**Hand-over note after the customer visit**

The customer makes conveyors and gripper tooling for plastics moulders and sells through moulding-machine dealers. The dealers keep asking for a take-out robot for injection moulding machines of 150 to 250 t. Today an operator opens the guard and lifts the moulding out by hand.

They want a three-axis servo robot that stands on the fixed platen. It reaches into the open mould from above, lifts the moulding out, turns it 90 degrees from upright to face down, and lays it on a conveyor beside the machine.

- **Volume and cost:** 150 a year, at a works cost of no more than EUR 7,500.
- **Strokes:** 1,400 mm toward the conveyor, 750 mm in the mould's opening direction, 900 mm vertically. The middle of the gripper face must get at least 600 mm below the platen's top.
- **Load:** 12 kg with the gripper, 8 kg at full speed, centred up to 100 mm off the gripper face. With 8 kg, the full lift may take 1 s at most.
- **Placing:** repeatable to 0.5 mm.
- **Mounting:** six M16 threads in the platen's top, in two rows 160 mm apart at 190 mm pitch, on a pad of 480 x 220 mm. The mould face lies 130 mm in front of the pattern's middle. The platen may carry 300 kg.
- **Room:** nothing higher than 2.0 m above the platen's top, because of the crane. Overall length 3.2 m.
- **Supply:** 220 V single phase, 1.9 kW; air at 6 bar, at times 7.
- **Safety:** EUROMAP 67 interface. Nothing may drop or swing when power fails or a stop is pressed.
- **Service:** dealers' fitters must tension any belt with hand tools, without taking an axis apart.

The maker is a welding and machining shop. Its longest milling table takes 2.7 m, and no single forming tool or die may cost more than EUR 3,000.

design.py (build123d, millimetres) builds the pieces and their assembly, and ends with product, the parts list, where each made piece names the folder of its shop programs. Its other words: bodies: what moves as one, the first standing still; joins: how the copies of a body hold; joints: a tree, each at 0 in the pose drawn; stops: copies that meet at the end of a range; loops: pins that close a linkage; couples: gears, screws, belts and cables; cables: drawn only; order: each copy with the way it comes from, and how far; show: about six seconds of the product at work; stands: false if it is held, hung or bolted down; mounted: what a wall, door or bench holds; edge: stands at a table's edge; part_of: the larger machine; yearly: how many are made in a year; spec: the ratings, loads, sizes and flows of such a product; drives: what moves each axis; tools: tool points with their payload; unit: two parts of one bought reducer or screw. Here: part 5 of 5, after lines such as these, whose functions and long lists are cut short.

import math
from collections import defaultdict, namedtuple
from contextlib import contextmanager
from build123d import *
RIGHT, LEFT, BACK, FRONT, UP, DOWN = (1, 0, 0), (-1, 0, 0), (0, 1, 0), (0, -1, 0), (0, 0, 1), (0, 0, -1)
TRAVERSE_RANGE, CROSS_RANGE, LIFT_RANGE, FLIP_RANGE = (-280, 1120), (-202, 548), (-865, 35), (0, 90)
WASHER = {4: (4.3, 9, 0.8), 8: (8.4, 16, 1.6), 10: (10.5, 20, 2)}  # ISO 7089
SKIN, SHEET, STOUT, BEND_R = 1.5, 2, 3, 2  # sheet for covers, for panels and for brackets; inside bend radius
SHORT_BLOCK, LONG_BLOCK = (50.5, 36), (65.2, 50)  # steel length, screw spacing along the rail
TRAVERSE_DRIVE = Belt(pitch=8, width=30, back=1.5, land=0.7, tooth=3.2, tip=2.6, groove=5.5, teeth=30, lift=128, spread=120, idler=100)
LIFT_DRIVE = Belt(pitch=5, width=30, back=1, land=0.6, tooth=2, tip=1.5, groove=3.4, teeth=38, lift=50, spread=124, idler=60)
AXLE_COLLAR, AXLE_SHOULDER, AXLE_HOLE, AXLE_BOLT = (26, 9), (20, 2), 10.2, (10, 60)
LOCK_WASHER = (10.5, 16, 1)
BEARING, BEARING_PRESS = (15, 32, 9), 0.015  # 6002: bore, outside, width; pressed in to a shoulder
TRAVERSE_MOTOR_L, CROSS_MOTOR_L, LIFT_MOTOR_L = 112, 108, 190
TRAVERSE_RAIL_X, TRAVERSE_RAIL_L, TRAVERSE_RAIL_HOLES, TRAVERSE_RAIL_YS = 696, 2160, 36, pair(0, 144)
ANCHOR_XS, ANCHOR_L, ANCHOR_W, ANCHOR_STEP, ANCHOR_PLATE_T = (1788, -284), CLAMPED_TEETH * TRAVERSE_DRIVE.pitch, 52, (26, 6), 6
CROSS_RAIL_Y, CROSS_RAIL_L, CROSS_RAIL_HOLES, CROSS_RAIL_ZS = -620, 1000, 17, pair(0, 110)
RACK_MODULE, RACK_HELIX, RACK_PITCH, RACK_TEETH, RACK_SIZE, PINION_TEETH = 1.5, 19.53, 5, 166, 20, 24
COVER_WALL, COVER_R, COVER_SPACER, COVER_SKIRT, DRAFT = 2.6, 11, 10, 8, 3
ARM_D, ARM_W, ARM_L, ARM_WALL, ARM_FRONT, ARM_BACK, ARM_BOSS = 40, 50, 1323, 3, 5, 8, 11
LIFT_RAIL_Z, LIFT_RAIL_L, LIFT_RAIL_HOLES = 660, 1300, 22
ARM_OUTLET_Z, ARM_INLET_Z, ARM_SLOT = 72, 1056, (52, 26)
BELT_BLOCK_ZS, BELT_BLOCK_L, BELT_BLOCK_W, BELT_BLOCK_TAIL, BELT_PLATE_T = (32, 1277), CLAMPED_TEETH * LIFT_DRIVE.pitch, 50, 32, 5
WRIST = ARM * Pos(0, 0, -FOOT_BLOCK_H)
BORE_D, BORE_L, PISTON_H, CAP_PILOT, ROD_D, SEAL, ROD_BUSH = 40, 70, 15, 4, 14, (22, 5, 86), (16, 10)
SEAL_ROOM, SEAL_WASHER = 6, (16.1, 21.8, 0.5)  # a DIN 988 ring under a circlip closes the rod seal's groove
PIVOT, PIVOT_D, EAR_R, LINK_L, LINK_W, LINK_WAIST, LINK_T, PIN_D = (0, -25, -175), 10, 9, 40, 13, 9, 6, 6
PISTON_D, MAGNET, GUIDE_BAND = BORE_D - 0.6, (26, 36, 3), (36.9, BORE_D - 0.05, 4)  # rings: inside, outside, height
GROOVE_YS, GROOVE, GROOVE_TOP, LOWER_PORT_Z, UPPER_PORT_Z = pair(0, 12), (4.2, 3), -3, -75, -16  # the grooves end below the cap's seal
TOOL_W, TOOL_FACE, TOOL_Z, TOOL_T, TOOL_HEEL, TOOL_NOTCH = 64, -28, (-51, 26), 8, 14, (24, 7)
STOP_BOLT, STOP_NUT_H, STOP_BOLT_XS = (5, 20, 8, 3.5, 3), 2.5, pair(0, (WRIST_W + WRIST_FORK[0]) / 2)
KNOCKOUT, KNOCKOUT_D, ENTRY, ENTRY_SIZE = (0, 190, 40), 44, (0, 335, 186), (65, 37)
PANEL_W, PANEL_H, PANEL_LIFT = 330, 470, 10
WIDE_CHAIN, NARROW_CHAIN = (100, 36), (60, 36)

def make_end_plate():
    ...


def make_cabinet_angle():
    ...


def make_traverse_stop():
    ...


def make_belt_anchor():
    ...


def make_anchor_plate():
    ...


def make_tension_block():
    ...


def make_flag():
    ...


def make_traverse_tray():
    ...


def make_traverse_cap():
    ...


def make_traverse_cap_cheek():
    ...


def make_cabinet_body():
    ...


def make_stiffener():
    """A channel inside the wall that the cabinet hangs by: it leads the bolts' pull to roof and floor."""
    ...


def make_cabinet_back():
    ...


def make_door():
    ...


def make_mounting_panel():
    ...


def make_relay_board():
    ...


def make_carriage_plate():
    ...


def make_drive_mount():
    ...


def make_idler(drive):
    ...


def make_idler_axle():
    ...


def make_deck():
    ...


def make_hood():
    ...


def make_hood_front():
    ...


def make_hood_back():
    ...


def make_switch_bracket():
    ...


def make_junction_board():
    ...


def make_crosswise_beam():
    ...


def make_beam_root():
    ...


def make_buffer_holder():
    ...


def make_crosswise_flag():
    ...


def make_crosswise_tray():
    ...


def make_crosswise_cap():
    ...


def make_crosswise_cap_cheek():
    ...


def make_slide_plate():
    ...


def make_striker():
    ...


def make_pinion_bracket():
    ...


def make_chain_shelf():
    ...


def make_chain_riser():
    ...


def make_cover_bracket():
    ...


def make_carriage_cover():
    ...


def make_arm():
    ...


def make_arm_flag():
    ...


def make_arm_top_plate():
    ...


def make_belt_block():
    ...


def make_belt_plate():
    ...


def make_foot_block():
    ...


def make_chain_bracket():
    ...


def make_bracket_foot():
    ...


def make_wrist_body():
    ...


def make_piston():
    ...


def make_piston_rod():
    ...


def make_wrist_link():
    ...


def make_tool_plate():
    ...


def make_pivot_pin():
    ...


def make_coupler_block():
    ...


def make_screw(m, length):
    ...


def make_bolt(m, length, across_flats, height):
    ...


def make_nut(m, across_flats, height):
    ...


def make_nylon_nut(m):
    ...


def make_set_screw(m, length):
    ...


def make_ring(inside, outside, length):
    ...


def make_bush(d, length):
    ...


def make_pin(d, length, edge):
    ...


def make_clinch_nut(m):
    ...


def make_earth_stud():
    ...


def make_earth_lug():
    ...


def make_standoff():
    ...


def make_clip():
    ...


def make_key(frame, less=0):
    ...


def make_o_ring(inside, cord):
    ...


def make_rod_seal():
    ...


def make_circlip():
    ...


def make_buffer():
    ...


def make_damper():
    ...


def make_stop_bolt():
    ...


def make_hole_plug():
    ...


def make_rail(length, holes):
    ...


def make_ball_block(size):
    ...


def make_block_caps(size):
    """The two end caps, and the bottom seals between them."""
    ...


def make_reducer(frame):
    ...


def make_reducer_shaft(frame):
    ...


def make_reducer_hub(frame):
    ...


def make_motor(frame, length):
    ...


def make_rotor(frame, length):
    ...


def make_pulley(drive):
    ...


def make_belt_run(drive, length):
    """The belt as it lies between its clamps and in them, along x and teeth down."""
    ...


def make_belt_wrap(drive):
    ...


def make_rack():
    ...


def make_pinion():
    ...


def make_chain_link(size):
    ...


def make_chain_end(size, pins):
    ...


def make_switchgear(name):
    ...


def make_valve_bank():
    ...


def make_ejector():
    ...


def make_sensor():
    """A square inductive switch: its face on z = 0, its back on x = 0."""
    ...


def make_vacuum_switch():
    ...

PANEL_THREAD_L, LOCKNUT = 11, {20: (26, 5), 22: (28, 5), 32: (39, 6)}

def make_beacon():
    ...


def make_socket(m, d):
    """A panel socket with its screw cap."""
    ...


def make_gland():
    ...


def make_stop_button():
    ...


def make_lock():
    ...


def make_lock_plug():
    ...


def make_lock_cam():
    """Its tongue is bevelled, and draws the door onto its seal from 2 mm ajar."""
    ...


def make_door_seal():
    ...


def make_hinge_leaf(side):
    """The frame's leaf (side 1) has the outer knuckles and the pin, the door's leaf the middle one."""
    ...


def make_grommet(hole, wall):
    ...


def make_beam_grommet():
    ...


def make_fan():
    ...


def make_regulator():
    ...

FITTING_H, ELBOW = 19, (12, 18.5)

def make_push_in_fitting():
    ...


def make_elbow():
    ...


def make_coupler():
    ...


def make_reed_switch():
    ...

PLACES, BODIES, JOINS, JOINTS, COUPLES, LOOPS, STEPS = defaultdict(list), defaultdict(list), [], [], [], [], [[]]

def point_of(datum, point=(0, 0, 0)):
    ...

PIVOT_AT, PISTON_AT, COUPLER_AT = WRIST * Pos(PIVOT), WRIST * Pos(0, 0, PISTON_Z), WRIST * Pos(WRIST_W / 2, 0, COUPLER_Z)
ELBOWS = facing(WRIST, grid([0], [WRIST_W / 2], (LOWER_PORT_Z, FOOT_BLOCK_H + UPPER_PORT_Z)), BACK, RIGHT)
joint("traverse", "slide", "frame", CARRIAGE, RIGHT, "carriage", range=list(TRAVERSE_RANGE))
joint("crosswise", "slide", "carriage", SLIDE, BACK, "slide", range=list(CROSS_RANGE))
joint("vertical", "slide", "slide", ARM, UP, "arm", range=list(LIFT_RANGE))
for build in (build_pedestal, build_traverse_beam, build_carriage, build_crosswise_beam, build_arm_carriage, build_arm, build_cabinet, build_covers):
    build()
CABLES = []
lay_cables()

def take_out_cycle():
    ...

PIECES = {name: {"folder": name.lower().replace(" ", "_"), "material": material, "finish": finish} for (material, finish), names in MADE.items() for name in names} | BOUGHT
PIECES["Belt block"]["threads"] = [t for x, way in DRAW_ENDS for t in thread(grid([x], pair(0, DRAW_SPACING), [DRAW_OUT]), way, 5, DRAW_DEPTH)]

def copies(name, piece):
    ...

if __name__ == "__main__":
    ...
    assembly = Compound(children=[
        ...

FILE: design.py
        *copies("End plate", make_end_plate()),  # End plate
        *copies("Traverse rail", make_rail(TRAVERSE_RAIL_L, TRAVERSE_RAIL_HOLES)),  # Traverse rail
        *copies("Flag", make_flag()),  # Flag
        *copies("Earth lug", make_earth_lug()),  # Earth lug
        *copies("Traverse tray", make_traverse_tray()),  # Traverse tray
        *copies("Long block", make_ball_block(LONG_BLOCK)),  # Long block
        *copies("Long block caps", make_block_caps(LONG_BLOCK)),  # Long block caps
        *copies("Traverse stop", make_traverse_stop()),  # Traverse stop
        *copies("Belt anchor", make_belt_anchor()),  # Belt anchor
        *copies("Tension block", make_tension_block()),  # Tension block
        *copies("Carriage plate", make_carriage_plate()),  # Carriage plate
        *copies("Proximity switch", make_sensor()),  # Proximity switch
        *copies("Limit switch", make_sensor()),  # Limit switch
        *copies("Deck", make_deck()),  # Deck
        *copies("Clinch nut M3", make_clinch_nut(3)),  # Clinch nut M3
        *copies("Clinch nut M5", make_clinch_nut(5)),  # Clinch nut M5
        *copies("Clinch nut M4", make_clinch_nut(4)),  # Clinch nut M4
        *copies("Drive mount", make_drive_mount()),  # Drive mount
        *copies("Traverse reducer", make_reducer(80)),  # Traverse reducer
        *copies("Traverse reducer shaft", make_reducer_shaft(80)),  # Traverse reducer shaft
        *copies("Traverse reducer hub", make_reducer_hub(80)),  # Traverse reducer hub
        *copies("Key 6", make_key(80)),  # Key 6
        *copies("Traverse motor", make_motor(80, TRAVERSE_MOTOR_L)),  # Traverse motor
        *copies("Traverse motor rotor", make_rotor(80, TRAVERSE_MOTOR_L)),  # Traverse motor rotor
        *copies("Traverse pulley", make_pulley(TRAVERSE_DRIVE)),  # Traverse pulley
        *copies("Set screw", make_set_screw(6, 8)),  # Set screw
        *copies("Idler", make_idler(LIFT_DRIVE)),  # Idler
        *copies("Large idler", make_idler(TRAVERSE_DRIVE)),  # Large idler
        *copies("Bearing outer ring", make_ring(20.5, *BEARING[1:])),  # Bearing outer ring
        *copies("Bearing inner ring", make_ring(BEARING[0], 20.4, BEARING[2])),  # Bearing inner ring
        *copies("Idler axle", make_idler_axle()),  # Idler axle
        *copies("Washer M10", make_ring(*WASHER[10])),  # Washer M10
        *copies("Lock washer", make_ring(*LOCK_WASHER)),  # Lock washer
        *copies("Axle bolt", make_bolt(*AXLE_BOLT, 16, 6.4)),  # Axle bolt
        *copies("Traverse belt", make_belt_run(TRAVERSE_DRIVE, ANCHOR_XS[0] - ANCHOR_XS[1] + 2 * ANCHOR_L)),  # Traverse belt
        *copies("Traverse belt wrap", make_belt_wrap(TRAVERSE_DRIVE)),  # Traverse belt wrap
        *copies("Anchor plate", make_anchor_plate()),  # Anchor plate
        *copies("Valve bank", make_valve_bank()),  # Valve bank
        *copies("Ejector", make_ejector()),  # Ejector
        *copies("Stand-off", make_standoff()),  # Stand-off
        *copies("Junction board", make_junction_board()),  # Junction board
        *copies("Crosswise beam", make_crosswise_beam()),  # Crosswise beam
        *copies("Beam root", make_beam_root()),  # Beam root
        *copies("Dowel 8x30", make_pin(8, 30, 0.8)),  # Dowel 8x30
        *copies("Crosswise rail", make_rail(CROSS_RAIL_L, CROSS_RAIL_HOLES)),  # Crosswise rail
        *copies("Crosswise flag", make_crosswise_flag()),  # Crosswise flag
        *copies("Crosswise tray", make_crosswise_tray()),  # Crosswise tray
        *copies("Beam grommet", make_beam_grommet()),  # Beam grommet
        *copies("Hole plug", make_hole_plug()),  # Hole plug
        *copies("Slide plate", make_slide_plate()),  # Slide plate
        *copies("Short block", make_ball_block(SHORT_BLOCK)),  # Short block
        *copies("Short block caps", make_block_caps(SHORT_BLOCK)),  # Short block caps
        *copies("Striker", make_striker()),  # Striker
        *copies("Pinion bracket", make_pinion_bracket()),  # Pinion bracket
        *copies("Crosswise reducer", make_reducer(60)),  # Crosswise reducer
        *copies("Crosswise reducer shaft", make_reducer_shaft(60)),  # Crosswise reducer shaft
        *copies("Crosswise reducer hub", make_reducer_hub(60)),  # Crosswise reducer hub
        *copies("Key 5", make_key(60)),  # Key 5
        *copies("Crosswise motor", make_motor(60, CROSS_MOTOR_L)),  # Crosswise motor
        *copies("Crosswise motor rotor", make_rotor(60, CROSS_MOTOR_L)),  # Crosswise motor rotor
        *copies("Pinion", make_pinion()),  # Pinion
        *copies("Rack", make_rack()),  # Rack
        *copies("Buffer holder", make_buffer_holder()),  # Buffer holder
        *copies("Buffer", make_buffer()),  # Buffer
        *copies("Damper", make_damper()),  # Damper
        *copies("Vertical reducer", make_reducer(80)),  # Vertical reducer
        *copies("Vertical reducer shaft", make_reducer_shaft(80)),  # Vertical reducer shaft
        *copies("Vertical reducer hub", make_reducer_hub(80)),  # Vertical reducer hub
        *copies("Vertical motor", make_motor(80, LIFT_MOTOR_L)),  # Vertical motor
        *copies("Vertical motor rotor", make_rotor(80, LIFT_MOTOR_L)),  # Vertical motor rotor
        *copies("Vertical pulley", make_pulley(LIFT_DRIVE)),  # Vertical pulley
        *copies("Chain shelf", make_chain_shelf()),  # Chain shelf
        *copies("Chain riser", make_chain_riser()),  # Chain riser
        *copies("Cover bracket", make_cover_bracket()),  # Cover bracket
        *copies("Arm", make_arm()),  # Arm
        *copies("Vertical rail", make_rail(LIFT_RAIL_L, LIFT_RAIL_HOLES)),  # Vertical rail
        *copies("Wrist body", make_wrist_body()),  # Wrist body
        *copies("Rod bush", make_bush(ROD_D, ROD_BUSH[1])),  # Rod bush
        *copies("Rod seal", make_rod_seal()),  # Rod seal
        *copies("Seal washer", make_ring(*SEAL_WASHER)),  # Seal washer
        *copies("Circlip", make_circlip()),  # Circlip
        *copies("Wrist link", make_wrist_link()),  # Wrist link
        *copies("Link bush", make_bush(PIN_D, LINK_T)),  # Link bush
        *copies("Piston rod", make_piston_rod()),  # Piston rod
        *copies("Dowel 6x12", make_pin(6, 12, 0.6)),  # Dowel 6x12
        *copies("Piston", make_piston()),  # Piston
        *copies("Piston seal", make_o_ring(35, 2.5)),  # Piston seal
        *copies("Rod ring", make_o_ring(7, 1.5)),  # Rod ring
        *copies("Magnet", make_ring(*MAGNET)),  # Magnet
        *copies("Guide band", make_ring(*GUIDE_BAND)),  # Guide band
        *copies("Stop bolt", make_stop_bolt()),  # Stop bolt
        *copies("Thin nut", make_nut(STOP_BOLT[0], STOP_BOLT[2], STOP_NUT_H)),  # Thin nut
        *copies("Tool plate", make_tool_plate()),  # Tool plate
        *copies("Pivot bush", make_bush(PIVOT_D, 10)),  # Pivot bush
        *copies("Pivot pin", make_pivot_pin()),  # Pivot pin
        *copies("Clip", make_clip()),  # Clip
        *copies("Dowel 6x30", make_pin(6, 30, 0.6)),  # Dowel 6x30
        *copies("Cap seal", make_o_ring(40, 2)),  # Cap seal
        *copies("Foot block", make_foot_block()),  # Foot block
        *copies("Elbow", make_elbow()),  # Elbow
        *copies("Reed switch", make_reed_switch()),  # Reed switch
        *copies("Coupler block", make_coupler_block()),  # Coupler block
        *copies("Push-in fitting", make_push_in_fitting()),  # Push-in fitting
        *copies("Coupler", make_coupler()),  # Coupler
        *copies("Dowel 6x50", make_pin(6, 50, 0.6)),  # Dowel 6x50
        *copies("Arm flag", make_arm_flag()),  # Arm flag
        *copies("Arm top plate", make_arm_top_plate()),  # Arm top plate
        *copies("Belt block", make_belt_block()),  # Belt block
        *copies("Nut M5", make_nylon_nut(5)),  # Nut M5
        *copies("Draw bolt", make_bolt(5, 50, 8, 3.5)),  # Draw bolt
        *copies("Vertical belt", make_belt_run(LIFT_DRIVE, BELT_BLOCK_ZS[1] - BELT_BLOCK_ZS[0] + BELT_BLOCK_L)),  # Vertical belt
        *copies("Vertical belt wrap", make_belt_wrap(LIFT_DRIVE)),  # Vertical belt wrap
        *copies("Belt plate", make_belt_plate()),  # Belt plate
        *copies("Arm grommet", make_grommet(ARM_SLOT, ARM_FRONT)),  # Arm grommet
        *copies("Bracket foot", make_bracket_foot()),  # Bracket foot
        *copies("Chain bracket", make_chain_bracket()),  # Chain bracket
        *copies("Cabinet angle", make_cabinet_angle()),  # Cabinet angle
        *copies("Cabinet body", make_cabinet_body()),  # Cabinet body
        *copies("Stiffener", make_stiffener()),  # Stiffener
        *copies("Cabinet back", make_cabinet_back()),  # Cabinet back
        *copies("Regulator", make_regulator()),  # Regulator
        *copies("Spacer", make_ring(5.3, 10, PANEL_LIFT)),  # Spacer
        *copies("Mounting panel", make_mounting_panel()),  # Mounting panel
        *copies("Servo drive", make_switchgear("Servo drive")),  # Servo drive
        *copies("Motion controller", make_switchgear("Motion controller")),  # Motion controller
        *copies("Braking resistor", make_switchgear("Braking resistor")),  # Braking resistor
        *copies("Power supply", make_switchgear("Power supply")),  # Power supply
        *copies("Mains filter", make_switchgear("Mains filter")),  # Mains filter
        *copies("Contactor", make_switchgear("Contactor")),  # Contactor
        *copies("Safety relay", make_switchgear("Safety relay")),  # Safety relay
        *copies("Circuit breaker", make_switchgear("Circuit breaker")),  # Circuit breaker
        *copies("Terminal block", make_switchgear("Terminal block")),  # Terminal block
        *copies("Relay board", make_relay_board()),  # Relay board
        *copies("Fan", make_fan()),  # Fan
        *copies("Nut M4", make_nylon_nut(4)),  # Nut M4
        *copies("Stop button", make_stop_button()),  # Stop button
        *copies("Locknut M22", make_nut(22, *LOCKNUT[22])),  # Locknut M22
        *copies("Mains inlet", make_socket(32, 42)),  # Mains inlet
        *copies("Locknut M32", make_nut(32, *LOCKNUT[32])),  # Locknut M32
        *copies("Machine socket", make_socket(32, 42)),  # Machine socket
        *copies("Small socket", make_socket(20, 30)),  # Small socket
        *copies("Locknut M20", make_nut(20, *LOCKNUT[20])),  # Locknut M20
        *copies("Gland", make_gland()),  # Gland
        *copies("Grommet", make_grommet(ENTRY_SIZE, SKIN)),  # Grommet
        *copies("Washer M8", make_ring(*WASHER[8])),  # Washer M8
        *copies("Nut M8", make_nylon_nut(8)),  # Nut M8
        *copies("Door", make_door()),  # Door
        *copies("Door seal", make_door_seal()),  # Door seal
        *copies("Earth stud", make_earth_stud()),  # Earth stud
        *copies("Lock", make_lock()),  # Lock
        *copies("Lock plug", make_lock_plug()),  # Lock plug
        *copies("Lock cam", make_lock_cam()),  # Lock cam
        *copies("Door leaf", make_hinge_leaf(-1)),  # Door leaf
        *copies("Frame leaf", make_hinge_leaf(1)),  # Frame leaf
        *copies("Wide pin end", make_chain_end(WIDE_CHAIN, True)),  # Wide pin end
        *copies("Wide eye end", make_chain_end(WIDE_CHAIN, False)),  # Wide eye end
        *copies("Narrow pin end", make_chain_end(NARROW_CHAIN, True)),  # Narrow pin end
        *copies("Narrow eye end", make_chain_end(NARROW_CHAIN, False)),  # Narrow eye end
        *copies("Cover spacer", make_ring(4.3, 10, COVER_SPACER)),  # Cover spacer
        *copies("Carriage cover", make_carriage_cover()),  # Carriage cover
        *copies("Wide link", make_chain_link(WIDE_CHAIN)),  # Wide link
        *copies("Narrow link", make_chain_link(NARROW_CHAIN)),  # Narrow link
        *copies("Hood", make_hood()),  # Hood
        *copies("Hood front", make_hood_front()),  # Hood front
        *copies("Hood back", make_hood_back()),  # Hood back
        *copies("Beacon", make_beacon()),  # Beacon
        *copies("Washer M4", make_ring(*WASHER[4])),  # Washer M4
        *copies("Switch bracket", make_switch_bracket()),  # Switch bracket
        *copies("Vacuum switch", make_vacuum_switch()),  # Vacuum switch
        *copies("Traverse cap", make_traverse_cap()),  # Traverse cap
        *copies("Traverse cap cheek", make_traverse_cap_cheek()),  # Traverse cap cheek
        *copies("Crosswise cap", make_crosswise_cap()),  # Crosswise cap
        *copies("Crosswise cap cheek", make_crosswise_cap_cheek()),  # Crosswise cap cheek
        *copies("Screw M3x6", make_screw(3, 6)),  # Screw M3x6
        *copies("Screw M3x20", make_screw(3, 20)),  # Screw M3x20
        *copies("Screw M4x8", make_screw(4, 8)),  # Screw M4x8
        *copies("Screw M4x12", make_screw(4, 12)),  # Screw M4x12
        *copies("Screw M4x16", make_screw(4, 16)),  # Screw M4x16
        *copies("Screw M4x20", make_screw(4, 20)),  # Screw M4x20
        *copies("Screw M4x25", make_screw(4, 25)),  # Screw M4x25
        *copies("Screw M4x35", make_screw(4, 35)),  # Screw M4x35
        *copies("Screw M5x8", make_screw(5, 8)),  # Screw M5x8
        *copies("Screw M5x12", make_screw(5, 12)),  # Screw M5x12
        *copies("Screw M5x16", make_screw(5, 16)),  # Screw M5x16
        *copies("Screw M5x20", make_screw(5, 20)),  # Screw M5x20
        *copies("Screw M5x25", make_screw(5, 25)),  # Screw M5x25
        *copies("Screw M5x30", make_screw(5, 30)),  # Screw M5x30
        *copies("Screw M6x12", make_screw(6, 12)),  # Screw M6x12
        *copies("Screw M6x16", make_screw(6, 16)),  # Screw M6x16
        *copies("Screw M6x20", make_screw(6, 20)),  # Screw M6x20
        *copies("Screw M6x25", make_screw(6, 25)),  # Screw M6x25
        *copies("Screw M6x50", make_screw(6, 50)),  # Screw M6x50
        *copies("Screw M8x20", make_screw(8, 20)),  # Screw M8x20
        *copies("Screw M8x25", make_screw(8, 25)),  # Screw M8x25
        *copies("Screw M8x30", make_screw(8, 30)),  # Screw M8x30
        *copies("Screw M8x35", make_screw(8, 35)),  # Screw M8x35
        *copies("Screw M10x30", make_screw(10, 30)),  # Screw M10x30
        *copies("Screw M10x35", make_screw(10, 35)),  # Screw M10x35
        *copies("Screw M12x30", make_screw(12, 30)),  # Screw M12x30
    ])

PAYLOAD = 12  # kg, with the gripper; 8 at full speed

product = {
    "name": "Three-axis servo take-out robot",
    "yearly": 150,
    "pieces": PIECES,
    "bodies": dict(BODIES),
    "joins": JOINS,
    "joints": JOINTS,
    "stops": [{"joint": "flip", "at": at, "between": ["Tool plate-1", bolt]} for at, bolt in zip(FLIP_RANGE, ("Stop bolt-1", "Stop bolt-3"))],
    "loops": LOOPS,
    "couples": [
        {"follows": "traverse shaft", "drive": "traverse", "ratio": 360 / (TRAVERSE_DRIVE.teeth * TRAVERSE_DRIVE.pitch), "between": ["Traverse pulley-1", "Traverse belt-1"], "belt": "Traverse belt wrap-1"},
        {"follows": "crosswise shaft", "drive": "crosswise", "ratio": -360 / (PINION_TEETH * RACK_PITCH), "between": ["Pinion-1", "Rack-1"], "unit": True},
        {"follows": "vertical shaft", "drive": "vertical", "ratio": -360 / (LIFT_DRIVE.teeth * LIFT_DRIVE.pitch), "between": ["Vertical pulley-1", "Vertical belt-1"], "belt": "Vertical belt wrap-1"},
        *COUPLES],
    # Motor torque x ratio x 0.95 over the wheel's radius, three times that for a moment; the brake holds 650 N. The piston: 6 and 7 bar on its rod side, less friction.
    "drives": [
        {"joint": "traverse", "by": ["Traverse motor-1", "Traverse motor rotor-1"], "rated": 590, "peak": 1750, "speed": 1200},
        {"joint": "crosswise", "by": ["Crosswise motor-1", "Crosswise motor rotor-1"], "rated": 310, "peak": 930, "speed": 1200},
        {"joint": "vertical", "by": ["Vertical motor-1", "Vertical motor rotor-1"], "rated": 370, "peak": 1100, "speed": 1900, "brake": True},
        {"joint": "piston", "by": ["Wrist body-1", "Piston-1"], "rated": 600, "peak": 700, "speed": 80}],
    "tools": [{"on": "Tool plate-1", "at": point_of(PIVOT_AT, (0, TOOL_FACE, sum(TOOL_Z) / 2)), "payload_kg": PAYLOAD}],
    # 220 V, 9 A (16 A breaker): mains inlet, terminal block, breaker, filter; from there the 24 V supply, the drives' control supply, and their power through two contactors in series.
    # Earth: from the terminal block to panel, cabinet, door, traverse beam and carriage, each on its own stud or screw; the arm carriage by its motors' cables.
    # 24 V, 6.5 A: controller 0.4 A, fan 0.1 A, relay board 1.5 A with safety relay, contactor coils, brake and valves, junction board 0.3 A with switches and beacon.
    # Each motor: a power cable (4 x 0.75 mm2, 14 A peak; the vertical one with a pair for its brake) and an encoder cable from its own drive. Traverse and vertical drive have a braking resistor each.
    # Stop: two channels run from the safety relay through the cabinet's button, the pendant's, the moulding machine's and its guard (EUROMAP 67); two more contacts of both buttons stop that machine.
    # The safety relay drops both contactors, the brake, the valves and the permits, and tells the controller; the drives then short their motors. It is reset at the pendant, if both contactors have opened.
    # Brake: relay K1, from the vertical drive's brake output, so it lifts only once that motor holds the arm.
    # Permits: K2 to close, in series with K4 (arm up) or K5 (outside the mould), which the two switches pull in over the interlock cable; K3 to eject. The controller reads their forcibly guided contacts back.
    # Air, 6 bar: lockable dump valve, regulator, 8 mm tube through the traverse chain, non-return valve, valve bank. One valve flips the wrist, three work the gripper, one blows the ejector.
    # Without 24 V the wrist's valve shuts both its ports and the others stay as they are, so nothing swings or drops.
    # The pendant, which plugs into the small socket, and the moulding machine's interlocked guard, behind which the robot runs, are left out
    # Six proximity switches, two reed switches, vacuum and pressure switch, gripper plug, valves and beacon: junction board, and one multicore to the controller.
    "cables": CABLES,
    "order": STEPS[0],
    "show": take_out_cycle(),
    "spec": {"grams": 250000, "volts": 220, "watts": 1900,
             "loads": [{"on": "Tool plate-1", "newtons": 20 * PAYLOAD, "way": list(DOWN)}, {"in": "Wrist body-1", "bar": 7}],  # the payload, lifted at 1 g
             "flows": [{"of": "air", "bar": 6, "in": point_of(elbow, (ELBOW[1] - 1, 0, ELBOW[0])), "out": point_of(WRIST, inside), "bore": 2.5} for elbow, inside in zip(ELBOWS, ((9, 0, LOWER_PORT_Z), (0, 0, -CAP_PILOT - 2)))]},
    "stands": False,
    "mounted": ["Foot-1"],
    "edge": [0, -1, 130],  # the platen's face: the arm dips into the mould beside it
    "part_of": "injection moulding machine",
}
